**Hand-over note after the visit to the coating laboratory**

They develop inks for printed electronics and still spread them by hand, so no two sheets agree. They want a benchtop slot die coater that lays an even wet film on single sheets. Other laboratories have asked for the same, and we expect to sell 60 a year.

- **Sheets:** glass and foil, cut to 250 x 150 mm, up to 4 mm thick. They must lie flat, with nothing standing above the coated face.
- **Film:** at least 125 mm wide, 10 to 80 µm wet, laid at 2 to 40 mm/s. Inks run up to 100 mPa·s.
- **Ink** is dear. It comes in 20 mL Luer lock syringes to ISO 7886-1. Filling the empty machine may cost 5 mL at most.
- **Heat:** the sheet at 140 °C within 20 minutes, even within 5 °C. The film's skin must set before the sheet leaves the machine.
- **Gap** over the sheet: set and read at both ends to 5 µm. If someone forgets a thick sheet, the machine may press on it with 100 N at most.
- **Cleaning:** one person takes off and opens whatever holds ink, after every batch. They want 50 mm under the lips for wiping.
- **Place:** a bench under an extraction hood, 850 wide, 600 deep and 820 mm high, moving parts included. Their trolley carries 80 kg.
- **Supplies:** 230 V at 50 Hz, 2 kW at most; air at 6 bar, G1/4; an 8 mm hose to the extraction.
- **Safety:** CE marking. Releasing the emergency stop must restart nothing.

The price they accept is about 24,000 euros, so it has to leave our works for 11,000.

We build laboratory machines in small batches. We have machining, sheet metal, welding, printing and assembly in house. Regular suppliers do castings, mouldings, extrusions, grinding, springs, coatings and circuit boards.

# The design

## What the film asks of the machine

A slot die lays what it is fed: flow = width x wet thickness x speed. I choose a 140 mm coat, which leaves 5 mm bare at each side of the sheet. At the brief's limits that is 140 x 0.08 x 40 = 448 mm³/s. The syringe's 20 mm bore has 314 mm², so its plunger moves at 1.4 mm/s.

The other cases are a hot table that grows, a head lowered on to forgotten glass, and an ink change every batch.

## What moves, and where the ink waits

| Choice | Taken | Rejected, and why |
|---|---|---|
| Coating motion | Sheet travels under a fixed die | Die travels over the sheet: lift, pump and feed tube would all ride along |
| Pump's place | Behind the gantry, about 250 mm of tube | In the cabinet, about 1 m of tube: 5.4 mL to fill |
| Table drive | Ball screw, 5 mm lead | Belt on a 90 mm pulley pitch line: 1.3 rpm at 2 mm/s, so it needs a gearbox |
| Deck | 15 mm aluminium, 10.5 kg | The same in steel: 20 kg more, so 88 kg in all |
| Setting the skin | Air knife | An 800 W lamp: 2.2 kW in all |

Filling volume settles the pump's place. Manifold and slot hold 3.4 mL. The 1.6 mm bore tube adds 2 mm³ per millimetre, so the short tube brings the total to 3.9 mL.

The table has 350 mm of stroke. That carries the whole sheet under the die and puts a tray under the lips at either end, one for priming and one for drips. The servo lies beside the bed on a 1:1 belt, which keeps it within the deck's 650 mm. At 3000 rpm the screw gives 250 mm/s for the return.

## A head that cannot press

The lift's servo and 12 x 4 ball screw push with 870 N at the motor's rating. On the two 0.8 mm lip lands across a 150 mm sheet, that is 3.6 MPa. A torque limit would depend on settings, so I separate the parts instead. The slide only rests on a yoke that the ball nut carries. If the lips land, the nut goes on alone and the sheet bears the head's own weight, about 7 kg or 70 N.

The float has to cover a 4 mm sheet, the lowest trim and the nut's run to its buffers: 11 mm. I give it 16.

## Setting the gap

Two micrometer heads, 0.5 mm a turn, set the die's height and tilt. Two springs of 4.1 N/mm lift the die against them. At the highest trim they are squeezed 11 mm and give 90 N together; the die and its carrier weigh about 48 N, so both micrometers stay loaded.

Dial gauges with 2 µm divisions stand at both ends of the die and touch the table itself. They therefore also see the table rise as it warms. For the thickest sheets they are set 5 mm lower in their clamps, because their plungers reach only 2 mm further down.

## A hot plate on a cool carriage

Four 200 W cartridges sit in an aluminium block under the table. Table, plate and block weigh about 3.6 kg, so 120 K takes 3.6 x 900 x 120 / 800 = 490 s before losses.

Aluminium spacers between table and carriage would pass 6.3 W/K, or 750 W at that difference: nearly the whole heater. PEEK spacers pass about 0.01 W/K, and the steel bushes and screws inside them at most about 0.2. Ceramic fibre board and an air gap lie under the block.

At 160 °C, the table's own limit, each of its four fixings moves 0.5 mm outward. Bushes screwed to the table slide in slots that point to its middle, with 1 mm of room either way. Disc springs hold it down.

The sheet lies on a plate with 66 holes of 1 mm, under vacuum. Three clamps hold the plate, and their tops lie 0.5 mm under its surface.

## Opening the die every day

The die's halves are bolted over a 0.3 mm shim, whose opening sets the coated width. When four screws are out, the die still hangs on two pins. One person then slides off about 4 kg toward the front.

## Pieces and how they are made

The 11,000 euro aim and 60 machines a year rule out patterns and moulds. Plate, sheet and two extruded profiles do the work. The bed shows why: it weighs about 3.6 kg, but would start as 13 kg of solid bar.

| Pieces | Material | Process, and what it asks |
|---|---|---|
| Cabinet, covers, belt guard | Steel DC01, 1.52 | Laser, brake, powder; one sheet thickness |
| Chassis | Galvanised steel | Laser, brake; left bare for earthing |
| Deck, gantry, carriage, vacuum plate, lift's slide and plates, head, pump blocks, air knife's body and arms | Aluminium 6061-T6 | Milled from plate, mostly anodised; flat outlines |
| Bed, lift body | Aluminium 6063-T6 | Extruded; only seats and ends milled |
| Table; heater block | Aluminium 6061-T6 | Milled; table hard anodised on top, block bare |
| Die halves | Stainless 17-4PH | Milled, ground, lapped; slot faces in one plane |
| Shim, trays, heat shield, heater guard, lift strip, flags, keepers | Stainless 304 | Laser, bent where needed |
| Posts, flanges, bushes, plate clamps | Stainless 303 | Turned |
| Table spacers; insulation | PEEK; ceramic fibre board | Turned; routed |
| Belt cover | PA12 | Printed from powder; no mould |
| Trim slide; handles; bed cover | Stainless 303; stainless 304; aluminium 5052 | Milled; bent from rod; laser cut |
| Pump board | FR4 | Circuit board from a supplier |

**Bought:** servos and drives, stepper, ball screws, rails, belts, chain, micrometers, gauges, springs, heaters, sensors, controller, screen, safety relay, valves, ejector, vacuum trap, warning sign and fasteners; a lifting trolley where the laboratory's own won't do.

## Order of assembly

1. Weld and coat the cabinet, fit its devices, lower in the chassis, and wire it.
2. Screw down the deck, then the table axis, which is built aside.
3. Add carriage plate, insulation, table and vacuum plate.
4. Dowel the gantry to the deck, then add lift and pump.
5. Fit the head, slide on the closed die, and add gauges, air knife and warning sign.
6. Connect, close the covers, test earth, limits and leaks, and coat a trial sheet.

## Check against the brief

| Target | Verdict |
|---|---|
| 250 x 150 sheet, flat, nothing above it | Met for size and clamps; flatness to be tested |
| Coat 125 mm wide | Met: 140 |
| 10 to 80 µm, 2 to 40 mm/s | Within both drives' range; evenness to be tested |
| 100 mPa·s | Met by calculation: about 0.7 bar in tube and slot; 200 N on the plunger gives 6 bar |
| 5 mL to fill | Met: 3.9 |
| 20 mL syringe | Met: 64 mm of stroke gives 20 mL |
| 140 °C in 20 min, within 5 °C | To be tested; 8 min before losses |
| Skin set | To be tested |
| Gap to 5 µm | To be tested; the gauges read to 2 µm, but the plate's flatness counts too |
| 100 N on a sheet | Met from above and at rest, 70 N; landing shock to be tested; missed if the edge of a short or misplaced sheet is driven into the lips |
| One person cleans it; 50 mm under the lips | Met: about 4 kg; 60 mm, and still about 55 at the lowest trim |
| 850 x 600 x 820 | To be checked with the guard on; without it 758 swept by the trays, 526, 728 |
| 80 kg | To be weighed with the guard; 68 by estimate without it |
| 230 V, 2 kW; air G1/4; 8 mm exhaust hose | Met: 1.4 kW; G1/4 regulator, 8 mm union |
| Emergency stop | Met: power returns only after a separate reset button is pressed |
| CE marking | Missed while table and hot plate stand open; the rest to be assessed |
| 11,000 euros | Not costed; pieces, bought parts, guard and working hours have to be priced before release |

**Weak spots I accept, except for the missing guard and the sheet that meets the lips edge-on:**
- The table runs open and its trays pass the deck's ends, so until the guard named below is on, its drive must be set to only 14% of the motor's rated torque: 0.14 x 700 = 98 N at the table. The model has no such limit yet. The table's momentum comes on top, and whether it still runs evenly is to be tested.
- The hot plate has no guard, in the model either. Before release, a clear one, vented to the hood, must enclose it and the table's travel but leave the micrometers outside, with a front door locked until the table stands still. How it closes round gantry and head, how its lock joins the safety circuit and how it is vented have to be worked out, within 46 mm beyond the trays at either end and 12 kg. A sign on the deck, in front of the loading place, warns that the plate may be hot.
- The float helps only from above. A thick sheet that runs edge-on into lowered lips meets the table's drive, rated at 700 N, so the head may come down only with the sheet already under it. The controller therefore lets the edges of a full sheet's place pass only with the lift at 10 mm or more. The lips stand 1 mm over the plate at zero, so at the lowest trim they then have 1 + 10 - 5 = 6 mm, which clears the thickest sheet by 2 mm. The controller can't see a sheet that is shorter or lies more than 10 mm off its place; its edge can still be driven into the lips. This stays open: before release, a sensor must be added that finds the sheet's real edges, so that the controller keeps the lift up whenever one of them passes the lips.
- Each of the two handles carries 34 kg even without the guard, so the machine belongs on a lifting trolley. Where the laboratory's own can't lift to bench height, we supply one with the machine.
- At the loading end the air knife still covers the sheet's first 14 mm, with 35 mm of height under it.
- Holes that a smaller sheet leaves open must be masked with film.

design.py (build123d, millimetres) builds the pieces and their assembly, and ends with product, the parts list, where each made piece names the folder of its shop programs. Its other words: bodies: what moves as one, the first standing still; joins: how the copies of a body hold; joints: a tree, each at 0 in the pose drawn; after: joints that move first; holds_by: the pair that keeps a setting, or hand, or load; stops: copies that meet at the end of a range; couples: gears, screws, belts and cables; followers: pushed along until they touch; springs: their two ends; order: each copy with the way it comes from, and how far; show: about six seconds of the product at work; comes_out: pulls right out; carries: the load of its use; yearly: how many are made in a year; spec: the ratings, loads, sizes and flows of such a product; drives: what moves each axis; tools: tool points with their payload; unit: two parts of one bought reducer or screw; harnesses: wires and cables with their ends, holds and runs, cut to length. Part 1 of 8:

FILE: design.py
"""Benchtop slot die coater: a heated vacuum table runs under a die that hangs on a fixed gantry."""

import math
from collections import Counter, defaultdict, namedtuple

from build123d import *


X, Y, Z = Vector(1, 0, 0), Vector(0, 1, 0), Vector(0, 0, 1)
UP = (Align.CENTER, Align.CENTER, Align.MIN)  # stands on its origin
DOWN = (Align.CENTER, Align.CENTER, Align.MAX)  # hangs under its origin
AHEAD = (Align.MIN, Align.CENTER, Align.MIN)  # stands on its origin and runs toward +x


def both(*sizes):
    """Each size to either side of the middle."""
    return sorted(side * size for size in sizes for side in (-1, 1))


def row(pitch, count, middle=0):
    """Evenly spaced places about a middle."""
    return [middle + pitch * (k - (count - 1) / 2) for k in range(count)]


def grid(xs, ys, zs):
    """Every point that these coordinates give; each is a number or a list."""
    xs, ys, zs = (v if isinstance(v, (list, tuple)) else [v] for v in (xs, ys, zs))
    return [Vector(x, y, z) for x in xs for y in ys for z in zs]


# Metric threads
PITCH = {3: 0.5, 4: 0.7, 5: 0.8, 6: 1, 8: 1.25}
CLEARANCE = {3: 3.4, 4: 4.5, 5: 5.5, 6: 6.6, 8: 9}
COUNTERBORE = {3: 6.5, 4: 8, 5: 9.5, 6: 11}
COUNTERSINK = {4: 9, 5: 11.2}
CAP_HEAD = {3: (5.5, 2.5), 4: (7, 3), 5: (8.5, 4), 6: (10, 5)}  # ISO 4762: across, key
BUTTON_HEAD = {3: (5.7, 1.65, 2), 4: (7.6, 2.2, 2.5), 5: (9.5, 2.75, 3)}  # ISO 7380: across, high, key
SHOULDER = {4: (5, 8, 9, 4)}  # shoulder screw: shoulder, length of the thread, head across and high
NUT = {3: (5.5, 2.4), 4: (7, 3.2), 5: (8, 4.7), 8: (13, 6.8)}  # ISO 4032: across flats, high
THIN_NUT = {8: 4}  # ISO 4035: high
WASHER = {4: (4.3, 9, 0.8), 5: (5.3, 10, 1)}  # ISO 7089: hole, across, thick
CLINCH = {3: (4.2, 6.3, 1.5), 4: (5.4, 7.9, 2), 5: (6.4, 8.7, 2), 8: (10.5, 12.7, 5.5)}  # self-clinching nuts: shank, body, high
CLINCH_SHANK = 0.9  # so far it reaches into the sheet
STANDOFF = {3: (4.2, 8), 4: (7.1, 10)}  # self-clinching standoffs: across, high
DOWEL_D, DOWEL_L = 6, 20  # ISO 2338 m6
DOWEL_SLOT_L = 8  # of each pair of dowels, the second stands in a slot, so that their distance need not match
LEAD_IN = 0.5  # chamfer at the mouth of each seat
G8, G4 = (9.73, 0.907), (13.16, 1.337)  # ISO 228 pipe threads G1/8 and G1/4: diameter, pitch

# Cabinet; its origin is the middle of the deck's outline, on the cabinet's underside
SHEET = 1.52  # cabinet, covers, belt guard and the table's trays; bends have this radius inside
FOOT_D, FOOT_H, FOOT_RUBBER, FOOT_STUD = 30, 20, 13, 24  # the feet screw 3 in and 8 out, to level the table
FEET = both(297), (-230, 175)
CAB_L, CAB_W, CAB_H = 650, 400, 220
CAB_TOE, CAB_BAND, CAB_FLANGE = 55, 30, 20  # the front slopes out by the toe, down to an upright band
SLOPE = math.degrees(math.atan2(CAB_TOE, CAB_H - CAB_BAND))
FRONT = Pos(0, -CAB_W / 2, CAB_H) * Rot(90 - SLOPE, 0, 0)  # the sloping face: y up the slope from its top edge, z out
REAR = Pos(0, CAB_W / 2, 0) * Rot(90, 180, 0)  # the rear face as seen from behind: y up, z out
SCREEN_AT = (0, -105)
SCREEN_FRAME, SCREEN_CUTOUT, SCREEN_GLASS = (208, 148, 5), (192, 138), (154, 84)
SCREEN_DEPTH, SCREEN_CLAMP_Y = 32, 45
SCREEN_LAMP_Y, SCREEN_LAMP_D = 60, 4
BUTTON_HOLE = 22.3  # IEC 60947-5-1, 22 mm devices
BUTTON_X, BUTTON_Y = row(60, 2, 226), row(50, 3, SCREEN_AT[1])
STOP_AT = (BUTTON_X[1], BUTTON_Y[0])
BUTTONS_AT = [(x, y) for y in BUTTON_Y[::-1] for x in BUTTON_X if (x, y) != STOP_AT]
BEZEL_D, BEZEL_H, BUTTON_TRAVEL = 29.5, 7, 4
STOP_D, STOP_H, STOP_TRAVEL, STOP_DISC_D, STOP_DISC_T = 38, 28, 5, 60, 1
SERVICE_AT, SERVICE_OPENING, SERVICE_LAP = (60, 110), (360, 160), 16  # rear opening
SERVICE_SCREWS = row(SERVICE_OPENING[0] / 2 - 10, 3), both((SERVICE_OPENING[1] + SERVICE_LAP) / 2)
COVER_EARTH = (85, -62)  # the rear cover's earth stud
SIDE_MARGIN, SIDE_OPENING_REAR = 24, 135  # the right side is a frame, through which drives, valves and buttons are changed
SIDE_SCREWS = 150, (82, 206)  # they hold its cover, which slides 6 to the rear and comes off its studs
SIDE_STUDS, KEYHOLE = ((-170, 0), (SIDE_MARGIN / 2, SIDE_SCREWS[1][1])), (5, 3, 6)  # the keyholes: eye, slot, travel
KEYHOLE_STUD = (5.5, 2.5, 4.5, 0.25)  # flush in the cover: shank, neck, head, play for the paint
SIDE_EARTH, FLOOR_EARTH = (0, 152), (302, 120)  # the side cover's earth stud, and its mate in the floor
VENT_SLOT, VENT_PITCH, VENT_COUNT = (40, 4), (10, 50), (12, 2)  # air inlet
FAN_AT, FAN_SIZE, FAN_T, FAN_PITCH = (-190, 165), 80, 25, 71.5
FAN_SLOTS = [(y, 2 * math.sqrt(37**2 - y**2)) for y in row(7, 10)]  # place and length
INLET_AT, INLET_CUTOUT, INLET_PITCH = (290, 110), (27.5, 47.5), 40  # IEC 60320 C14
ROCKER_AT, ROCKER_TILT = (0, 14, 2), 9
INLET_DEPTH, INLET_PINS = 24, {"L": (-7, -15.5), "N": (7, -15.5), "PE": (0, -11.5)}  # each has a tab at the back, L behind the fuse
ROCKER_TABS = dict(zip("LN", both(4))), row(7, 2, ROCKER_AT[1])  # each pole's place; the heights of its tabs, in and out
EAR_T, EAR_SCREW_TOP = 3, 3.16  # of the inlet and the vacuum switch
BULKHEAD_AT, BULKHEAD_D, BULKHEAD_ENDS, FITTING_H = (-200, 70), 14, (10, -22), 15
EXHAUST_AT, EXHAUST_D = (-228, 95), 16  # the ejector blows out here, into the room's extraction
TRAP_AT, TRAP_PITCH, TRAP_HEAD, TRAP_BOWL = (-168, 56), 46, (36, 20, 36), (30, 40, 2)  # catches what the table's ports draw in
TRAP_PORTS, TRAP_SPIGOT = dict(zip(("switch", "out", "in"), row(11, 3))), (9, 10)  # they reach in through the rear wall
REGULATOR_AT, REGULATOR_PITCH, REGULATOR_PORT = (-272, 170), 34, (20, -41, 22)
SWITCH_AT, SWITCH_CUTOUT, SWITCH_PITCH, SWITCH_DEPTH, SWITCH_PORT = (-164, 95), 31, 41, 22, 29  # the vacuum switch
SHELL_EARTH = (-302, 120)  # the main earth stud, under the inlet

# Chassis and its devices; its origin lies over the cabinet's, on its own underside
CHASSIS_T, CHASSIS_L, CHASSIS_FRONT, CHASSIS_REAR = 1.9, 560, -140, 170
CHASSIS_SCREWS = (-268, -12, 268), (-100, 160)
CHASSIS_LIP, CHASSIS_NOTCH = 14, (25, 7)  # the buttons' wires leave by the notch
UPSTAND_X, UPSTAND_W, UPSTAND_H = 100, 130, 192
TIE_BAR_X, TIE_BAR_Z, TIE_BAR_H = (-84, -62, -34, 120), 95, 20  # holds what comes down from the deck: heater, earth, sensors, pump
TIE_BAR_STEM = (0, 60)
DRIVE_SIZE, DRIVE_X, DRIVE_Z, DRIVE_PITCH = (40, 168, 170), row(60, 2, UPSTAND_X), 102, 156
DIN_AT, DIN_L, DIN_H, DIN_HOOK = [(-135, -40), (-69, 124)], 260, 7.5, 5.5  # EN 60715 top hat, 35 x 7.5
DIN_SCREW_X, DIN_BACK = both(DIN_L / 2 - 15), CHASSIS_T + DIN_H - DIN_HOOK
DIN_SCREWS = [(x + end, y) for x, y in DIN_AT for end in DIN_SCREW_X]
DIN_DEVICES = {  # rail, place along it, width, height, depth; height of the nose, depth of the shoulders
    "Power supply": (0, -91.3, 55, 90, 84, 60, 70),
    "Controller": (0, -4, 110, 100, 70, 50, 47),
    "Analogue module": (0, 73.7, 45, 100, 70, 50, 47),
    "Safety relay": (0, 107.6, 22.5, 99, 109, 50, 75),
    "Breaker": (1, -101, 35.6, 85, 68, 45, 44),
    "Contactor": (1, -59, 45, 58, 73, 34.8, 51.1),
    "Heater fuse": (1, -33, 6.2, 56, 58, 38, 31.5),
    "Terminal": (1, -9, 5.2, 56, 42, 33.4, 31.5),
    "Sensor block": (1, 35, 45, 56, 48, 30, 36),
    "Supply block": (1, 89, 59, 56, 48, 30, 40),
}
TERMINAL_COUNT = 8  # switched live 1 and 2, switched neutral 3, heater 4, earth 5 to 8
BRIDGES, BRIDGE_Y, BRIDGE_PIN = (1, 5, 6, 7), 3, (2, 14)  # each joins a terminal to the next
CLAMPS = {  # pitch, height of the lowest tier, the front's clamps and the rear's; a stroke begins the next tier
    "Power supply": (7.5, 34, "+ -", "L N PE"),
    "Controller": (5.08, 34, "3L+ 3M Q0 Q1 Q2 Q3 Q4 Q5 Q6 Q7 Q8 Q9", "L+ M 1M I0 I1 I2 I3 I4 I5 I6 I7 I8 I9 I10 I11 I12 I13"),
    "Analogue module": (5.08, 34, "Q0 M0 Q1 M1", "0+ 0- 1+ 1- 2+ 2- L+ M"),
    "Safety relay": (5, 26, "13 23 33/14 24 34", "A1 A2 S33 S34/S11 S12 S21 S22"),
    "Breaker": (17.8, 14, "2 4", "1 3"),
    "Contactor": (8.7, 16, "1 3 5/A1 A2 21 22", "2 4 6"),
    "Heater fuse": (0, 28, "2", "1"),
    "Terminal": (0, 12, "1/2", "3/4"),
    "Sensor block": (5, 22, "1 2 3 4 5 6 7 8/+ -", "/".join(" ".join(f"{tier}{k}" for k in range(1, 9)) for tier in "MPS")),
    "Supply block": (6.5, 14, "/".join(" ".join(f"{pole}{k}" for k in range(first, 19, 2)) for pole in "MP" for first in (1, 2)), ""),
}
CLAMP_TIER, CLAMP_D, CLAMP_DEPTH = 8, 3.6, 8
SOCKETS = {  # the recess for each kind of plug: along its row, across, deep
    "pluggable 5.08 2": (10.6, 15.4, 8), "pluggable 5.08 3": (15.7, 15.4, 8), "pluggable 5.08 6": (30.9, 15.4, 8),
    "pluggable 3.81 3": (12.6, 11.4, 6), "D-sub 9": (31.5, 15.4, 2), "RJ45": (13.9, 13.4, 2),
}
DRIVE_SOCKETS = {"mains": ("pluggable 5.08 3", 10, -35), "logic": ("pluggable 3.81 3", -10, -35), "motor": ("pluggable 5.08 6", 10, 0),
                 "encoder": ("D-sub 9", -10, 0), "out": ("RJ45", 10, 40), "in": ("RJ45", 10, 58)}
CONTROLLER_SOCKETS = {"panel": ("RJ45", 22, 0), "drives": ("RJ45", 40, 0)}
SCREEN_SOCKETS = {"bus": ("RJ45", 0, -60), "supply": ("pluggable 5.08 2", 0, -20), "serial": ("D-sub 9", 0, 30)}
SCREEN_EDGE = Location(Plane((0, 0.5 - SCREEN_CUTOUT[1] / 2, -22), -Z, -Y))  # the panel's lower edge, which has them
END_STOP_X, END_STOP_SIZE = both(122), (6, 45, 28, 20, 20)
DUCT_W, DUCT_H, DUCT_WALL, DUCT_SILL, DUCT_SLOT = 25, 40, 1.5, 8, (11, 20)  # the slots: width, pitch
LINK_X = 10
DUCTS_AT = {  # place, turn, length; the wall that is opened for the link
    "Main": ((-10, 52), 0, 520, -1), "Front": ((-110, -122), 0, 280, 1), "Link": ((LINK_X, -35), 90, 144, 0),
}
DUCT_PLACES = {name: Pos(*at, CHASSIS_T) * Rot(0, 0, turn) for name, (at, turn, *_) in DUCTS_AT.items()}
DUCT_SCREW_X = {"Main": row(230, 3), "Front": both(110), "Link": both(50)}
PUMP_BOARD_AT, PUMP_BOARD_SIZE, PUMP_BOARD_SCREWS = (120, 124), (80, 50, 1.6), (both(36), both(21))
PUMP_BOARD_R, PUMP_BOARD_HOLE, TERMINAL_PITCH = 2, 3.2, 5.08
PUMP_BOARD_TERMINALS = {"J1": (-20, -19.5), "J2": (20, -19.5), "J3": (0, 19.5)}  # supply, signals, motor
CHASSIS_EARTH = (-200, 95)
CHASSIS_UNITS = {  # place, length, width, height, pitch of the two screws, height of the lugs
    "Mains filter": ((-238, 124), 76, 45, 30, 66, 3),
    "Heater relay": ((194, 124), 60, 45, 23, 47.6, 3),
    "Ejector": ((222, 22), 70, 20, 24, 60, 3),
    "Air manifold": ((232, -62), 50, 16, 20, 42, 3),
}
UNIT_SOCKETS = {  # cage clamps or push-in ports in each unit's top: place along it, places across, diameter, depth
    "Mains filter": {"line": (-21, row(8, 3), CLAMP_D, CLAMP_DEPTH), "load": (21, row(8, 2), CLAMP_D, CLAMP_DEPTH)},
    "Heater relay": {"load": (-14, row(12, 2), CLAMP_D, CLAMP_DEPTH), "control": (14, row(12, 2), CLAMP_D, CLAMP_DEPTH)},
    "Ejector": {"exhaust": (-17, [0], 8, 16), "vacuum": (-2, [0], 4, 14), "air": (17, [0], 6, 15)},
    "Air manifold": {"vacuum": (-10, [0], 6, 15), "knife": (0, [0], 6, 15), "in": (10, [0], 6, 15)},
}
VALVES_AT, VALVE_W, VALVE_T, VALVE_HOLES = [(190, -95), (190, -25)], 27, 18, [(x, 9) for x in both(17.5)]
VALVE_LEADS = 64  # where they leave the coil
VALVE_PORTS = [(0, 1), (-8, -1), (8, -1)]  # outlet, supply, exhaust: place along the spool, side

# Deck; its origin is the middle of its top face, and the heights of all that stands on it count from there
DECK_T, DECK_SCREW_SUNK = 15, 5.5
DECK_TOP = FOOT_H + CAB_H + DECK_T
DECK_SCREW_X, DECK_SCREW_Y = CAB_L / 2 - 10, CAB_W / 2 - 10  # 8 from the edge leaves no room for nuts
LEFT_SCREW_Y = -90  # ahead of the belt guard, so that a key reaches it
DECK_SCREWS = grid(row(DECK_SCREW_X, 3), both(DECK_SCREW_Y), 0) + [Vector(-DECK_SCREW_X, LEFT_SCREW_Y), Vector(DECK_SCREW_X, 0)]
PLUG_HOLE = 36  # passes a motor's plugs
CABLE_HOLES = {  # place and diameter
    "chain": (-236, -122, 28), "table motor": (-231.5, 156, PLUG_HOLE), "gantry": (-144, 122, PLUG_HOLE), "knife": (10, 150, 14),
}
GROMMET_L, GROMMET_WALL, GROMMET_SQUEEZE = 6, 1.5, 0.25  # split grommets, pressed into these holes
GROMMET_BRIM, GROMMET_RISE, GROMMET_FLANGE = 2, 10, 3  # all stand proud of the deck, so that spills run round them
GROMMETS = {  # the hole; where the membrane is pierced, and how wide
    "Chain grommet": ("chain", 0, 0, 7), "Gantry grommet": ("gantry", 0, 7, 17.5), "Hose grommet": ("knife", 0, 0, 6),
}
DECK_EARTH = (-86, 172)  # under the deck
HANDLE_D, HANDLE_SPAN, HANDLE_REACH, HANDLE_BEND = 9.525, 120, 42, 12
HANDLE_LEG, HANDLE_PIN = 36, 28  # depth of the legs in the deck's edge, and of their cross screws
COLLAR_D, COLLAR_L, COLLAR_BORE, COLLAR_EDGE = 15, 9, 9.6, 1
SIGN_AT, SIGN_SIDE, SIGN_T = (193, -190), 50, 0.5  # warns of the hot plate, in front of the loading place

# Toothed belt drives of both axes: HTD 3M, 9 wide, 1:1
BELT_PITCH, BELT_W, BELT_BACK, BELT_LAND = 3, 9, 0.8, 0.38
BELT_TOOTH = [(0.35, 1.15), (0.65, 0.94), (0.88, 0.55), (1.1, 0)]  # half a tooth: along the belt, depth
PULLEY_TEETH, PULLEY_OD, PULLEY_GROOVE = 30, 27.89, 1.28
PULLEY_HUB_D, PULLEY_HUB_L, PULLEY_FLANGE_D, PULLEY_FLANGE_T, PULLEY_FACE = 26, 7.5, 32, 1.2, 10.3
BELT_MIDDLE = PULLEY_HUB_L + PULLEY_FLANGE_T + PULLEY_FACE / 2
SERVO, SERVO_FLANGE_T, SERVO_SPIGOT, SERVO_SHAFT, SERVO_KEY = 60, 7.5, 50, 14, 5  # servo 60
SERVO_PLUG, SERVO_PLUG_Z = (18, 12, 12), (48, 25)  # power and encoder, from the motor's back
SERVO_CABLES = {"table": (6.2, 4.6), "lift": (7.2, 4.6)}  # their cables, across
SERVO_SOCKET, TABLE_SERVO_L, LIFT_SERVO_L = SERVO / 2 + 9, 80, 95
SERVO_BOLTS = both(70 / 2 * math.cos(math.radians(45)))
SCREW_FLAT = 0.5  # depth of the flat under a pulley's set screw
LOCK_NUT_H = 8

# Profile rails: width, height, waist, hole pitch, screw, depth of its counterbore
RAIL = {"mini 9": (9, 6.5, 7.4, 20, 3, 3.5), "mini 15": (15, 10, 12.6, 40, 3, 4.5), "15": (15, 15, 11, 60, 4, 5.3)}
# Their blocks: height over the rail's foot, gap under it, width, length, steel length, screw, thread depth
BLOCK = {"mini 9": (10, 2, 20, 28.9, 18.9, 3, 3), "mini 15": (16, 4, 32, 42.1, 26.7, 3, 4), "15": (24, 4.3, 47, 61.4, 39.4, 5, 8.9)}
BLOCK_HOLES = {"mini 9": (10, 15), "mini 15": (20, 25), "15": (30, 38)}  # along, across
BUFFER_D, BUFFER_H, BUFFER_STUD = 10, 8, 6
SENSOR_PITCH, FLAG_PITCH, FLAG_SIZE, FLAG_EDGE = 19, 7, (14, 19), 3.5

# Table axis; its origin is the bed's left end, on the deck
STROKE = 350
BED_X, BED_L, BED_W, BED_H, BED_FLOOR, BED_WALL = -275, 574, 135, 63, 10, 10.5
BED_SLOTS, BED_GROOVES = (37, 53), (10, 20, 29)  # heights along both sides
BED_SLOT_LIP = 1.8
BED_SCREWS = row(175, 4, BED_L / 2), both(50)
BED_DOWELS = (100, 340), BED_SCREWS[1][0]
BED_TROUGH, BED_RIB_H, BK_SEAT = (32, 2), 2, (37, 72, 8)  # under the screw; the rails' datum ribs; length, width, corner
BED_END_SCREWS = both((BED_W - BED_WALL) / 2), (15, 45)
BED_RAIL_X, BED_RAIL_Y, BED_RAIL_L = 299, 34, 520
BED_AXIS = BED_FLOOR + 25  # height of the ball screw, on a BK12 support
BED_SHOULDER, BED_THREAD_L, BED_SCREW_D, BED_LEAD = 35, 540, 16, 5
BK_INNER, BK_EARS = 34, 32.5
BED_BEARING = (10, 26, 8)  # 6000
BK_SCREWS = row(13, 2, BED_SHOULDER - 14.5), both(23)  # BK12: 46 x 13
END_T = 10
DRIVE_PLATE_W, DRIVE_PLATE_H = 220, 74
DRIVE_PLATE_Y = (DRIVE_PLATE_W - BED_W) / 2
BED_BELT_TEETH = 104
BED_MOTOR_Y = (BED_BELT_TEETH - PULLEY_TEETH) * BELT_PITCH / 2
BED_PULLEY_GAP, TAKE_UP = 2.5, 4  # from the drive plate; travel that tightens a belt
GUARD_PILLAR, GUARD_SCREWS = 30, ((-45, BED_MOTOR_Y / 2), (10, DRIVE_PLATE_H - 10))
CAP_SIZE, CAP_SCREW_Y = (4, 50, 44), both(20)
BED_COVER_W, BED_COVER_T, BED_PILLAR = 100, 3.04, 50
BED_COVER_SCREWS = (8, BED_L - 8), both(42)
END_BUFFERS, END_PILLAR = (both(16), BED_AXIS - 10), 15  # they stop the table 3 past its stroke, while the gauges are still on it
CARRIAGE_L, CARRIAGE_BASE, CARRIAGE_TOP = 140, BED_FLOOR + BLOCK["mini 15"][0], 88
CARRIAGE_DECK, CARRIAGE_WING, CARRIAGE_HALF = 57, 72, 73.5
CARRIAGE_RIB, CARRIAGE_BELLY = (51, 56), (17.5, 16)
CARRIAGE_BLOCK_X = both(37)
CARRIAGE_BUFFERS = both(24), BED_AXIS + 3
SADDLE_SCREWS = both(50), both(64)
BED_NUT = (28, 50, 48, 40, 38, 5)  # ball nut 16: body, length, flange, across its flats, bolt circle, screw
BED_NUT_ANGLES = (0, 45, 135, 180)
NUT_FLANGE_T = 10
NIPPLE_ANGLE, NIPPLE_STUD, NIPPLE_H, GREASE_HOLE_D = 22.5, 4, 3, 6.6  # the nuts are greased through holes in the rear walls

# Table; its origin is its middle, on the deck, at the right end of the stroke
TABLE_X = 193
FLAG_X, FLAG_Z = 20, 78
BED_SENSOR_X = [TABLE_X + FLAG_X - BED_X + at for at in (-STROKE - 9, -25, 9)]  # left limit, home, right limit
SADDLE_L, SADDLE_T = 300, 12
SADDLE_TOP = CARRIAGE_TOP + SADDLE_T
SADDLE_HOLE_AT, SADDLE_HOLE_D = (-48, -79), 12  # for leads and hose
SPACER_D, SPACER_H, SPACERS = 15.5, 14.5, (both(130), both(90))
LEVEL_SHIM = (8.2, 15, 0.5)  # on each spacer; peeled until the plate runs true to the travel
# At 160 C each spacer moves 0.5 outward. Four bushes, screwed fast to the table, slide in slots that point to its middle, which so stays put;
# disc springs under the carriage plate hold the table down.
BUSH_D, BUSH_FLANGE, BUSH_SLOT, BUSH_WELL = 7.9, (17, 3), (8, 10), (23, 7)  # flange: across, thick; slot: width, length; well: across, deep
THRUST_WASHER = (8, 21, 1)  # AS 0821: hole, across, thick
DISC_SPRING, DISC_SPRINGS, DISC_SPRING_FREE, DISC_SPRING_H = (8.2, 16, 0.4), 4, 0.9, 0.65  # DIN 2093 C 16: each stack gives 131 N, and has 1 left
BUSH_L = LEVEL_SHIM[2] + SPACER_H + SADDLE_T - BUSH_WELL[1] + THRUST_WASHER[2] + DISC_SPRINGS * DISC_SPRING_H
TABLE_L, TABLE_W, TABLE_T = 310, 220, 15
TABLE_BASE = SADDLE_TOP + LEVEL_SHIM[2] + SPACER_H
TABLE_TOP = TABLE_BASE + TABLE_T
PLATE_L, PLATE_W, PLATE_T, PLATE_SUNK = 250, 150, 5, 4
INLAY_PLAY, INLAY_R = 0.4, 3.5  # of plate and pads in their recesses
PLATE_TOP = TABLE_TOP - PLATE_SUNK + PLATE_T
PORT_D, PORT_X, PORT_Y = 1, row(22, 11), row(22, 6)
DISCS_AT = [(PLATE_L / 2 + 2, y) for y in both(PLATE_W / 2 + 2)] + [(-PLATE_L / 2 - 4, 0)]  # three round clamps hold the plate from above
DISC_D, DISC_T, DISC_RECESS = 19.5, 3, 20
PLATE_LEDGE, DISC_SUNK = 1.5, 2.6  # the plate's ledges stand 0.1 over the recesses' floors, so that the clamps bear on them
CHANNEL_W, CHANNEL_DEPTH, CHANNEL_LINKS = 4, 2, PORT_X[1::4]
SEAL_PATH, SEAL_CORD, SEAL_GROOVE = (PLATE_L - 18, PLATE_W - 18, 8), 2, (2.7, 1.4)  # a soft sponge cord, which doesn't bow the plate
VACUUM_PORT = (SADDLE_HOLE_AT[0], PORT_Y[1])
HEAT_BLOCK, HEAT_SCREW_SUNK = (230, 124, 11), 4.5
HEAT_SCREWS = grid(both(105), both(44), 0) + grid(both(15), (-22, 44), 0)  # they go into the islands
HEATER_D, HEATER_L, HEATER_X, HEATER_Z, HEATER_SCREW_Y = 6.5, 120, both(30, 90), 6.5, -55
SHEATH_D = HEATER_D - 0.04  # the heaters come ground to slide into H7
PROBE_D, PROBE_L, PROBE_AT, PROBE_SCREW_Y = 3, 30, (-65, -26), -17
PROBE_PLUG, PROBE_PINS = (16, 8, 19), (7.9, 3, 0.8, 12)  # miniature flat-pin plug, EN 50212; its pins: pitch, width, thickness, length
HEATER_END = -HEAT_BLOCK[1] / 2 - 3  # the ends with the leads stand out of the block
CUTOUT_AT, CUTOUT_PITCH, CUTOUT_SIZE = (60, -50), 24, (16, 10)
CUTOUT_CLAMPS = dict(zip("12", grid(both(2), CUTOUT_SIZE[0] / 2, 7)))
JUNCTION_SIZE, JUNCTION_Y, JUNCTION_SCREWS = (43, 18, HEAT_BLOCK[2]), -56, (both(15), -44)  # the heaters' ceramic terminal block
JUNCTION_POLES, JUNCTION_CLAMPS, JUNCTION_ENTRY = dict(zip(("neutral", "live"), both(11))), row(3.5, 5), (2.4, 6)  # a clamp for each wire
HEAT_BAYS, HEAT_BAY_R = {"probe and elbow": (-58, 38, 38), "terminals": (0, 46, 28), "cut-out": (CUTOUT_AT[0], 36, 22)}, 8  # place, width, depth
PAN_SIZE, PAN_T, PAN_SCREWS = (244, 170, 12), 0.91, (both(110), both(72))  # the heater guard
PAN_WINDOW, PAN_NOTCH = (SADDLE_HOLE_D + 6, 5), (-10, 24, 4)  # round the cable hole: width, height; for the earth wire: place, width, depth
BOARD_SIZE, BOARD_R, BOARD_PLAY, BOARD_LAP = (235, 111, 8), 8, 1, 2  # sunk in the carriage plate, 4 under the heater block
EARTH_AT = (16, -90)
STRAP_X = 20  # the earth strap from the table's rear edge to the carriage plate's
PAD, PAD_T, PAD_RAMP = 18, 4, (7, 3.2)  # the gauges are zeroed on these pads, and ride up their ramps
PAD_X, PAD_Y = (TABLE_L - PAD) / 2, (TABLE_W - PAD) / 2
TRAY_T, TRAY_W, TRAY_H, TRAY_LIP = SHEET, 29, 25, 34  # stiff enough for the tumbler, as they are washed by hand
TRAY_SPACER = (4.3, 8, 3)  # keeps the table's heat from the trays: hole, across, long
TRAY_TOP = TABLE_TOP - 4
TRAY_SCREW_Y, TRAY_SCREW_DOWN = row(70, 3), 5
CHAIN_Y, CHAIN_W, CHAIN_H, CHAIN_R, CHAIN_INSIDE, CHAIN_PITCH = -125, 24, 20, 30, (18, 15), 20
CHAIN_START, CHAIN_END, CHAIN_BEND = -153, 200, 267  # fixed end, moving end and middle of the bend, on the deck
CHAIN_SCREWS = CHAIN_START + 8, row(9, 2, CHAIN_Y)
CHAIN_END_L, CHAIN_FLOOR = 27, (CHAIN_H - CHAIN_INSIDE[1]) / 2  # the end link, which the table tows
TOW_X, TOW_TOP, TOW_W, TOW_H, TOW_FOOT, TOW_T, TOW_PITCH = 5, SADDLE_TOP - 0.5, 26, 42, 24, 2.5, 16
TOW_REBATE = both(TOW_W / 2), (-TOW_FOOT, -TOW_T), (TOW_T - TOW_H, 0)
TOW_SCREW_X = TOW_W / 2 - 5  # of the end link on the bracket's foot

# Gantry; its origin lies on the deck, between the uprights' right faces
GANTRY_X, GANTRY_H, GANTRY_T, LEG_Y, LEG_W = -112, 410, 15, 170, 55
GUSSET_BASE, GUSSET_TIP, SOLE_T = 80, 17, 12
GUSSET_SCREW_Z = (25, 125, 245, 345)
SOLE_SCREWS, SOLE_GUSSET_X = ((-68, -23), both(19)), (-60, -35)  # from the upright's back
SOLE_DOWELS = -45, both(19)
CROSS_BASE = 170
CROSS_H = GANTRY_H - CROSS_BASE
CROSS_SCREWS = both(LEG_Y - 18, LEG_Y + 18), (25, CROSS_H - 15)

# Lift; its origin is the lower edge of the cross plate's right face
LIFT_X = GANTRY_X + GANTRY_T
LIFT_DOWN, LIFT_UP, LIP_CLEAR = 0.9, 59, 0.1  # at its lower limit the lift leaves the lips so far over the bare plate
LIFT_HIGHEST = LIFT_UP + 2  # past the upper limit, the slide's buffers meet the screw's support
LIFT_PASS = 10  # a sheet's edge passes only under a lift at least so high: at the lowest trim the lips then clear a sheet of 4 by 2
LIFT_L, LIFT_W, LIFT_STEP, LIFT_NOSE_W, LIFT_DEPTH = 244, 80, 38, 66, 70
LIFT_FLOOR, LIFT_INSIDE, LIFT_GROOVES = 8, 54, (12, 24)
LIFT_AXIS, LIFT_SCREW_D, LIFT_LEAD = 47, 12, 4
LIFT_WALL_Y = both((LIFT_W + LIFT_INSIDE) / 4)
LIFT_SCREWS = LIFT_WALL_Y, row(97, 3, LIFT_L / 2)
LIFT_DOWELS = LIFT_WALL_Y[1], row(97, 2, LIFT_L / 2)
LIFT_RIB = (2.5, 3)  # the rail's datum rib
LIFT_END_SCREWS = (7, 31), LIFT_WALL_Y
LIFT_END_T, LIFT_END_R = 12, 3.5
LIFT_RAIL_Z, LIFT_RAIL_L = 152, 150
LIFT_SHOULDER = LIFT_L - 12
FK_INNER, FK_PILOT, FK_FLANGE_T = 31, 34, 10
FK_BOLTS = both(42 / 2 * math.cos(math.radians(45)))  # FK10
LIFT_BEARING = (8, 22, 7)  # 608
LIFT_NUT = (24, 40, 40, 30, 32, 4)
LIFT_NUT_ANGLES = (45, 135, 225, 315)
SLIDE_Z, SLIDE_L, SLIDE_FACE, SLIDE_W = 125, 80, 80, 78
SLIDE_BACK = LIFT_FLOOR + BLOCK["15"][0]
SLIDE_SCREWS = both(31), (-23, 11)  # from the slide's middle
# The slide only rests on the ball nut's yoke. If the lips land on a sheet, the nut goes on alone with its flag, to the lower limit and then
# to two buffers: the lips bear the head's 70 N, and never the drive's force.
YOKE_T, YOKE_FRONT, YOKE_ARM_W, YOKE_R = 14, 66, 5, 3  # its arm passes between cover strip and wall
YOKE_HOOK, YOKE_TIP_Y = (LIFT_DEPTH + 2, SLIDE_FACE - 1), -SLIDE_W / 2 - 0.5
YOKE_Z = SLIDE_Z - SLIDE_L / 2 - YOKE_T
FLOAT, FLOAT_PIN_AT, FLOAT_PIN_HOLE = 16, (60, -21.5), 5.1  # enough for a sheet of 5, the lowest trim and the buffers; the pin takes the nut's torque
NUT_BUFFERS, NUT_BUFFER_PILLAR = (LIFT_AXIS, both(16)), 50  # they meet the nut's flange 2.1 past the lower limit
LIFT_FLAG_X, LIFT_FLAG_Z, LIFT_BLADE_Z = sum(YOKE_HOOK) / 2, YOKE_Z + YOKE_T / 2, 115
SLIDE_BUFFER_Y = both(18)
FLAG_LOW, FLAG_HIGH = row(FLAG_SIZE[0], 2, LIFT_BLADE_Z)
LIFT_SENSOR_X = 49
LIFT_SENSOR_Z = FLAG_LOW - LIFT_DOWN, 144.5, FLAG_HIGH + LIFT_UP + 0.5  # lower limit, home, upper limit; under home the lift creeps at 10 mm/s
STRIP_W, STRIP_SCREW_Y = 40, both(10)
STRIP_RECESS = (LIFT_DEPTH - SHEET, LIFT_DEPTH), both(STRIP_W / 2 + 0.25), (0, LIFT_END_T)
STRIP_SLOT, STRIP_SLOT_X = (8, STRIP_W + 4), LIFT_DEPTH - 2
SLIDE_BRIDGE, SLIDE_BODY_W = LIFT_DEPTH + 1, LIFT_INSIDE - 2
TOP_L, TOP_W, TOP_T, TOP_Y = 150, 60, 10, 37  # motor plate and belt cover
TOP_SCREWS = (-6, 17), both(25)  # from the screw's axis
LIFT_BELT_TEETH = 78
LIFT_MOTOR_Y = (LIFT_BELT_TEETH - PULLEY_TEETH) * BELT_PITCH / 2
LIFT_PULLEY_GAP = 6
HOOD_H, HOOD_WALL, HOOD_SEAT, HOOD_NOTCH = 37, 2.5, 19, 8.5
HOOD_SCREWS = both(TOP_W / 2 - 4.5), row(TOP_L - 9, 2, TOP_Y)

# Head; its origin lies on the deck, under the lift slide's face
HEAD_X = LIFT_X + SLIDE_FACE
HEAD_W, BRACKET_T, BRACKET_BASE, BRACKET_WING, BRACKET_H, BRACKET_NECK = 190, 29, 213, 56, 106, 90
BRACKET_R = 6  # between its neck and wings
TRIM, TILT = 5, 1.3  # either way: both micrometers shift the die, one tilts it
TRIM_Y, TRIM_GROOVE, TRIM_RAIL_L, TRIM_BLOCK_Z = both(59), (9.5, 23), 55, 238
TRIM_T, TRIM_OUTLINE, TRIM_ROOM = 9, (146, 24, 3), 2  # the slide behind the carrier; the gap round it in its recess
TRIM_BACK = BRACKET_T - TRIM_GROOVE[0] + BLOCK["mini 9"][0]
TRIM_FACE = TRIM_BACK + TRIM_T
LOCK_Y, LOCK_HOLE, LOCK_SINK = both(43), 7, (13, 7)  # the screws that lock the tilt stand in wide holes, whose walls end it
CARRIER_BACK, CARRIER_T, CARRIER_BASE, CARRIER_H = 33, 17, 180, 76
CARRIER_FRONT, CARRIER_TOP = CARRIER_BACK + CARRIER_T, CARRIER_BASE + CARRIER_H
CARRIER_TAPS = {"face": (both(25), (40, 54)), "top": (30, 53), "end": (16, 43)}  # M4, for the user's hose clips and sensors
SPRING_Y, SPRING_X, SPRING_SEAT, SPRING_POCKET = both(32), 21, 216, (16, 22, 39, 4.5)
SPRING_D, SPRING_WIRE, SPRING_COILS, SPRING_L, SPRING_FREE = 12, 1.4, 8, 24, 40  # 4.1 N/mm
LUG_SIZE, LUG_CHEEK = (15, 18, 8), 2
LUG_SEAT = (-LUG_SIZE[0], 0), both(SPRING_D / 2 + 0.5), (-LUG_SIZE[2] / 2 - LUG_CHEEK, -LUG_SIZE[2] / 2)
LUG_Z = SPRING_SEAT + SPRING_L + LUG_SIZE[2] / 2
MIKE_X, MIKE_Y, MIKE_STEM, MIKE_SLEEVE, MIKE_PITCH = 38.5, 84, 9.5, 20, 0.5
MIKE_EDGE, SCALE_TICKS, TICK = 7, 50, 0.2  # the thimble's edge over the sleeve's shoulder; ticks round a thimble or dial, their width and depth
MIKE_PLATE, MIKE_SCREW_X = (49, 22, 8), (7, 21)
MIKE_SEAT = BRACKET_BASE + BRACKET_WING + MIKE_PLATE[2]

# Die; its origin is the middle of the back lip's edge
DIE_X, DIE_Z = 28, PLATE_TOP + LIFT_DOWN + LIP_CLEAR
DIE_L, DIE_T, DIE_BACK_H, DIE_FRONT_H = 200, 22, 70, 47.5
DIE_TAPER, DIE_LAND, DIE_NOSE = 12, 0.8, 0.5
DIE_STEP, DIE_STEP_Z = CARRIER_BACK - DIE_X, CARRIER_BASE - DIE_Z + 1
COAT_W, SHIM_T = PLATE_W - 10, 0.3  # the edge beads stay on the plate
MANIFOLD_Z, MANIFOLD_R = 25, 6.35 / 2  # manifold, slot and tube hold 3.8 mL
FEED_D, FEED_PITCH, FEED_DEPTH, FEED_BORE = 6.35, 0.907, 6.5, 2  # 1/4-28 UNF, flat bottom
FEED_TUBE, FEED_SEAT = 3.2, (5.4, 1.5)  # the seat lies below the thread, for the fitting's sealing nose
DIE_PORTS = [(0, MANIFOLD_Z), (MANIFOLD_R - COAT_W / 2, MANIFOLD_Z + 1.5)]  # inlet; air bleed, high at the manifold's end
DIE_BOLTS = [(y, 40) for y in row(30, 6)] + [(y, 17) for y in both(85)]  # all clear of the gauges and their clamps
DIE_DOWELS, DIE_DOWEL_IN = (both(90), 40), 12
DIE_DOWEL_SLOT_DEPTH = DOWEL_L - DIE_DOWEL_IN + 0.5
DIE_MOUNTS = both(19, 55), 55
DIE_PINS, DIE_PIN_IN, DIE_GROOVE = (both(75), 64), 12, (6.35, 8.5)  # the die slides on to two pins in the carrier, and hangs on them
DIE_GROOVE_Z = DIE_PINS[1] + (DOWEL_D - DIE_GROOVE[0]) / 2
GAUGE_X, GAUGE_Y, GAUGE_D, GAUGE_BACK, GAUGE_FACE, GAUGE_STEM = 32.5, 97, 55, 8, 16, 8  # stem 8 h6, ISO 463
GAUGE_REACH, GAUGE_OUT, GAUGE_IN = 65, 2, 8  # from the dial's middle to the tip; travel left either way
GRIP_SIZE, GRIP_Y, GRIP_Z, GRIP_SCREW_Y = (19.5, 28, 9), 90, 26, (-9.5, -2.5)  # a gauge can be set 5 lower, for thick sheets
DIE_FACE = SHIM_T + DIE_T

# Air knife; its origin lies on the knife's underside, between the posts
POST_X, POST_Y, POST_D, POST_PLAY, POST_H, POST_EDGE = 73, 170, 12.7, 0.06, 202, 0.8
FLANGE_D, FLANGE_T, HUB_D, HUB_H, HUB_SCREW_Z = 40, 6, 23, 21, 14
FLANGE_BOLTS = both(31 / 2 * math.cos(math.radians(45)))
CLAMP_W, CLAMP_H, CLAMP_IN, CLAMP_OUT, CLAMP_SCREW_Y, CLAMP_SLIT = 22, 14, 40, 19, 12.5, 1.6
ARM_BASE, ARM_T, ARM_TIP_W = 180, 8, 15
ARM_STATIONS = (-11, -45, -60, -108)  # from the post: root, both ends of the taper, tip
ARM_ROOT_SCREWS, ARM_TIP_SCREWS = (-19, -32), (-90, -101)
KNIFE_L, KNIFE_H, KNIFE_BACK, KNIFE_FRONT, KNIFE_LIP_T = 172, 14, -8, 9, 3.04
KNIFE_BASE = ARM_BASE - KNIFE_H
PLENUM_Z, PLENUM_H, PLENUM_DEPTH, KNIFE_GAP, KNIFE_PORT_X = 4.5, 4.5, 4.5, 0.1, 0  # the plenum has 2.7 times the slot's area
NEEDLE_D, NEEDLE_THREAD, NEEDLE_LIFT = 3, (8, 13.5), 2.5  # of the throttle that sets its air
KNIFE_SCREWS = row(24, 6), 10.2

# Syringe pump on the cross plate's back: x along the push, z out of the plate, y down
PUMP_Y, PUMP_Z = -119, 258
PUMP_L, PUMP_SIDES, PUMP_T = 178, (-29, 70), 12
PUMP_SCREWS = (13, 128), (-22, 52)
PUMP_AXIS, PUMP_STROKE, PUMP_LEAD = PUMP_T + 30, 64, 2
PUMP_BACK = 14  # the pusher opens so much further, for plungers that stand out up to 90
PUMP_RAIL_X, PUMP_RAIL_Y, PUMP_RAIL_L = 72, 22, 125
STEPPER, STEPPER_PILOT, STEPPER_BOLTS = 42.3, 22, both(31 / 2)  # NEMA 17
STEPPER_STACK = (-8, -31, -40)  # behind its flange: both ends of the stator, and the back
STEPPER_SOCKET_Z = STEPPER_STACK[2] + 5.4
STEPPER_SCREW_L = 150
MOUNT_SIZE, MOUNT_SCREW_Y = (8, 46, 52), both(8)
PUSHER_X, PUSHER_ENDS, PUSHER_SIDES, PUSHER_H = 48, (-15, 19), (-13, 76), 28
PUMP_FLAG_Z, PUMP_SENSOR_Z = 4, PUMP_T - 4
PUMP_SENSOR_X = row(PUMP_BACK + PUMP_STROKE + 15, 2, PUSHER_X + (PUMP_STROKE - PUMP_BACK) / 2)  # full, empty
PUSHER_BASE = PUMP_T + BLOCK["mini 15"][0]
PUMP_NUT_D, PUMP_NUT_SEAT, PUMP_NUT_FLANGE_T, PUMP_NUT_BOLTS = 10.2, 78.5, 3.5, both(8)
SYRINGE_Y, BARREL_D, BARREL_BORE, BARREL_L, SYRINGE_FLANGE_T = 44, 22, 20, 85, 2  # 20 mL, ISO 7886-1
BARREL_WINGS, PLUNGER_RIBS, PLUNGER_BUTTON = (26, 40), (19, 1.2), 23
WING_SEAT, BUTTON_SEAT = (31, 23), (26, 12.5)  # recesses for the finger wings and the button: width, depth under the axis
CRADLE_X, CRADLE_L, CRADLE_W = 142, 36, 50
FLANGE_SEAT = SYRINGE_FLANGE_T - 0.2  # the flanges stand proud, so that the keepers clamp them without play
PLUNGER_X, BARREL_X = PUSHER_X + PUSHER_ENDS[1] - FLANGE_SEAT, CRADLE_X + FLANGE_SEAT - SYRINGE_FLANGE_T
CRADLE_SCREWS, THUMB_X = ((10, 28), both(12)), 20
KEEPER_T, KEEPER_SCREW_Y = 3.04, both(20)
PLUNGER_KEEPER, BARREL_KEEPER = (19.5, 14, -6), (21, 24, -18)  # notch for the plunger's ribs, depth, height of the screws
BAR_SIZE = (14, CRADLE_W + 4, 4.76)

LUER_OUTLET = (12, 0, 5)  # of the angled stopcock on the syringe's tip
COCK_D, COCK_SEAT, COCK_HANDLE = 5, (2, 9.5), (20, 5, 4)
# Under the whole pump hang a tray of 130 mL and, with air between them, a polished shield against the table's heat
SHIELD_SIZE, SHIELD_T, SHIELD_BASE = (82, 274, 12), 0.91, -LIFT_END_T  # on the cross plate's back; it leaves 27 over the vacuum plate
PUMP_TRAY_SIZE, PUMP_TRAY_T, PUMP_TRAY_BASE = (72, SHIELD_SIZE[1], 8), 1.21, SHIELD_BASE + 3.5
HANG_Y, HANG_Z, HANG_EAR = both(122), 9, (20, 14)  # both hang by two ears on the same bolts

# What holds the cables
TIE_MOUNT, TIE_SEAT, HANGER_L = (12, 15, 9), 2, 30  # a saddle for ties 4.8 wide; under the deck, some hang on pillars
CHASSIS_TIES = 270, row(67, 3, -55)
STAND_L, STANDS = 50, {"suction tie": ([(191, 82)], 115), "inlet ties": ([(212, 82), (230, 0)], 102)}  # pillars under two hoses: places, turn
STANDS_AT = [at for places, _ in STANDS.values() for at in places]
DECK_TIES, CHAIN_TIE = (row(120, 3, 35), 90), (CHAIN_START - 14, CHAIN_Y)
TABLE_MOTOR_HANGERS, GANTRY_HANGERS = (row(87, 3, -43), CABLE_HOLES["table motor"][1]), (row(110, 2, -25), 129)
DRIVE_HANGER, DRIVE_HANGER_TURN = (98, 125), -60
HANGERS = TABLE_MOTOR_HANGERS, GANTRY_HANGERS, DRIVE_HANGER
DROPPER_L, DROPPERS = 70, {"heater tie": ((-100, 88), X), "trap tie": ((152, 108), Y)}  # a third of the way down to the chassis
LEFT_TIES, MIDDLE_TIES, HOSE_TIES = (-292, both(35)), (row(145, 3, -30), 70), (190, (-38, 80))  # under the deck
DRIP_LOOP = 70  # the table's lines hang so far under the deck, left of the chassis, before they rise to their ties
UPRIGHT_TIES = -20, row(80, 3, 187)
CROSS_TIES, RISER_TIE = ((-100, -45, 45), 137), (80, 60)
CROSS_HOLES = {"sensors": (-55, LIFT_SENSOR_Z[1], 14), "motor": (117, 197.5, PLUG_HOLE), "feed": (123, PUMP_Z - SYRINGE_Y - CROSS_BASE, 14)}
TOW_TIE = (-6.5, CHAIN_Y + TABLE_W / 2)  # on the chain bracket's foot
LOOP_TIE = (-108, -96)  # under the carriage plate; with this tie cut, the table's lines let it be lifted 150 and turned over
CLIP_D, CLIP_W, CLIP_T, CLIP_REACH, CLIP_X, CLIP_Y = 4, 8, 0.8, 7, both(78), -76  # of the heaters' leads, under the table
RING_T, LOCK_WASHER = 0.8, {4: (4.1, 7.6, 0.9)}  # a ring terminal; DIN 127 B, pressed flat: hole, across, thick
BOND_T = RING_T + LOCK_WASHER[4][2]  # what each earth nut clamps

# Where the modules stand
CABINET = Pos(0, 0, FOOT_H)
CHASSIS = CABINET * Pos(0, 0, STANDOFF[4][1])
DECK = Pos(0, 0, DECK_TOP)
BED = DECK * Pos(BED_X, 0, 0)
TABLE = DECK * Pos(TABLE_X, 0, 0)
LEGS = [DECK * Pos(GANTRY_X - GANTRY_T, y, 0) for y in both(LEG_Y)]
CROSS = DECK * Pos(GANTRY_X, 0, CROSS_BASE)
LIFT = DECK * Pos(LIFT_X, 0, CROSS_BASE)
SLIDE = LIFT * Pos(0, 0, SLIDE_Z)
TOP = LIFT * Pos(LIFT_AXIS, 0, LIFT_L + LIFT_END_T)
HEAD = DECK * Pos(HEAD_X, 0, 0)
DIE = HEAD * Pos(DIE_X, 0, DIE_Z)
KNIFE = DECK * Pos(POST_X, 0, KNIFE_BASE)
POSTS = [DECK * Pos(POST_X, 0, 0) * Rot(0, 0, turn) * Pos(0, POST_Y, 0) for turn in (180, 0)]
PUMP = DECK * Location(Plane((GANTRY_X, PUMP_Y, PUMP_Z), x_dir=Y, z_dir=-X))


# ---------------------------------------------------------------- features that many pieces share


def facing(point, way, across=None):
    """A place whose z points along way, and whose x along across."""
    return Location(Plane(Vector(point), x_dir=across, z_dir=way))

def block(xs, ys, zs, mode=Mode.ADD):
    """A box between these limits."""
    with Locations((min(xs), min(ys), min(zs))):
        Box(*(max(v) - min(v) for v in (xs, ys, zs)), align=Align.MIN, mode=mode)


def boss(points, way, d, length):
    """Round bosses that rise from the points along way."""
    with Locations(*[facing(p, way) for p in points]):
        Cylinder(d / 2, length, align=UP)


def bore(points, way, d, depth):
    """Flat-bottomed or through holes in a face that looks along way."""
    with Locations(*[facing(p, way) for p in points]):
        Cylinder(d / 2, depth, align=DOWN, mode=Mode.SUBTRACT)


def turned(outline):
    """The solid that an outline of (radius, z) sweeps about z."""
    with BuildPart() as solid:
        with BuildSketch(Plane.XZ):
            with BuildLine():
                Polyline(*outline, close=True)
            make_face()
        revolve(axis=Axis.Z)
    return solid.part


def sink(points, way, outline):
    """Holes of this outline in a face that looks along way."""
    tool = turned(outline)
    with Locations(*[facing(p, way) for p in points]):
        add(tool, mode=Mode.SUBTRACT)


def drill(points, way, d, depth):
    """Blind holes that end in the drill's point."""
    sink(points, way, [(0, 0), (d / 2, 0), (d / 2, -depth), (0, -depth - 0.3 * d)])


def tap(points, way, m, engaged):
    """Blind tapped holes for screws that go in so far: the thread runs on 1.5 pitches, the drill 2 more."""
    core, thread = (m - PITCH[m]) / 2, engaged + 1.5 * PITCH[m]
    deep = thread + 2 * PITCH[m]
    sink(points, way, [(0, 0), (m / 2, 0), (m / 2, -thread), (core, -thread), (core, -deep), (0, -deep - 0.6 * core)])


def lead_in(points, way, d, size=LEAD_IN):
    """Chamfers the mouths of holes."""
    sink(points, way, [(0, 0), (d / 2 + size, 0), (d / 2, -size), (0, -size)])


def seat(points, way, d, depth):
    """Reamed or bored holes, H7, with a lead-in."""
    bore(points, way, d, depth)
    lead_in(points, way, d)


def cable_hole(point, way, d, through):
    """A hole with both rims chamfered."""
    bore([point], way, d, through)
    lead_in([point], way, d, 1.5)
    lead_in([Vector(point) - way * through], -way, d, 1.5)


def dowel_holes(points, way, engaged):
    """Blind reamed holes for dowels that go in so far; the drill runs on past the reamer."""
    drill(points, way, DOWEL_D - 0.2, engaged + 1.5)
    seat(points, way, DOWEL_D, engaged + 0.5)


def slot_mouth(dowels, way):
    """The outline of the second dowel's slot, in a face that looks along way; it points at the first dowel."""
    first, second = dowels
    with BuildSketch(Plane(second, x_dir=second - first, z_dir=way), mode=Mode.PRIVATE) as mouth:
        SlotOverall(DOWEL_SLOT_L, DOWEL_D)
    return mouth.sketch


def dowel_slot(dowels, way, depth):
    """The second dowel's slot, F7 across, with a lead-in."""
    mouth = slot_mouth(dowels, way)
    extrude(mouth, amount=-depth, mode=Mode.SUBTRACT)
    extrude(Pos(-way * LEAD_IN) * mouth, amount=LEAD_IN, taper=-45, mode=Mode.SUBTRACT)


def clear(points, way, m, through, head=0):
    """Clearance holes for screws, counterbored by head."""
    bore(points, way, CLEARANCE[m], through)
    if head:
        bore(points, way, COUNTERBORE[m], head)


def bolt_circle(nut, angles):
    """Where a ball nut's screws lie: along its flats, and across them."""
    return [(nut[4] / 2 * math.cos(math.radians(a)), nut[4] / 2 * math.sin(math.radians(a))) for a in angles]


def rail_holes(size, length, middle=0):
    pitch = RAIL[size][3]
    return row(pitch, (length - 12) // pitch + 1, middle)


def folded(corners, t):
    """The section of a sheet that lies to the left of a line of corners; each bend has the radius t inside."""
    near = [Vector(c) for c in corners]
    lefts = [Z.cross((b - a).normalized()) for a, b in zip(near, near[1:])]
    pairs = list(zip([lefts[0], *lefts], [*lefts, lefts[-1]]))
    far = [p + (a + b) * (t / (1 + a.dot(b))) for p, (a, b) in zip(near, pairs)]
    with BuildSketch(mode=Mode.PRIVATE) as section:
        Polygon(*near, *far[::-1], align=None)
        for p, q, (a, b) in list(zip(near, far, pairs))[1:-1]:
            outer, inner = (p, q) if a.cross(b).Z > 0 else (q, p)
            fillet(section.vertices().sort_by_distance(outer)[0], 2 * t)
            fillet(section.vertices().sort_by_distance(inner)[0], t)
    return section.sketch


def symmetric(half):
    """A face whose outline is this right half and its mirror image."""
    with BuildSketch(mode=Mode.PRIVATE) as section:
        Polygon(*half, *[(-u, v) for u, v in half[::-1]], align=None)
    return section.sketch


def hexagon(flats, z0, z1, mode=Mode.ADD):
    """A hexagon about z."""
    with BuildSketch(Plane.XY.offset(z0), mode=Mode.PRIVATE) as section:
        RegularPolygon(flats / 2, 6, major_radius=False)
    extrude(section.sketch, amount=z1 - z0, mode=mode)
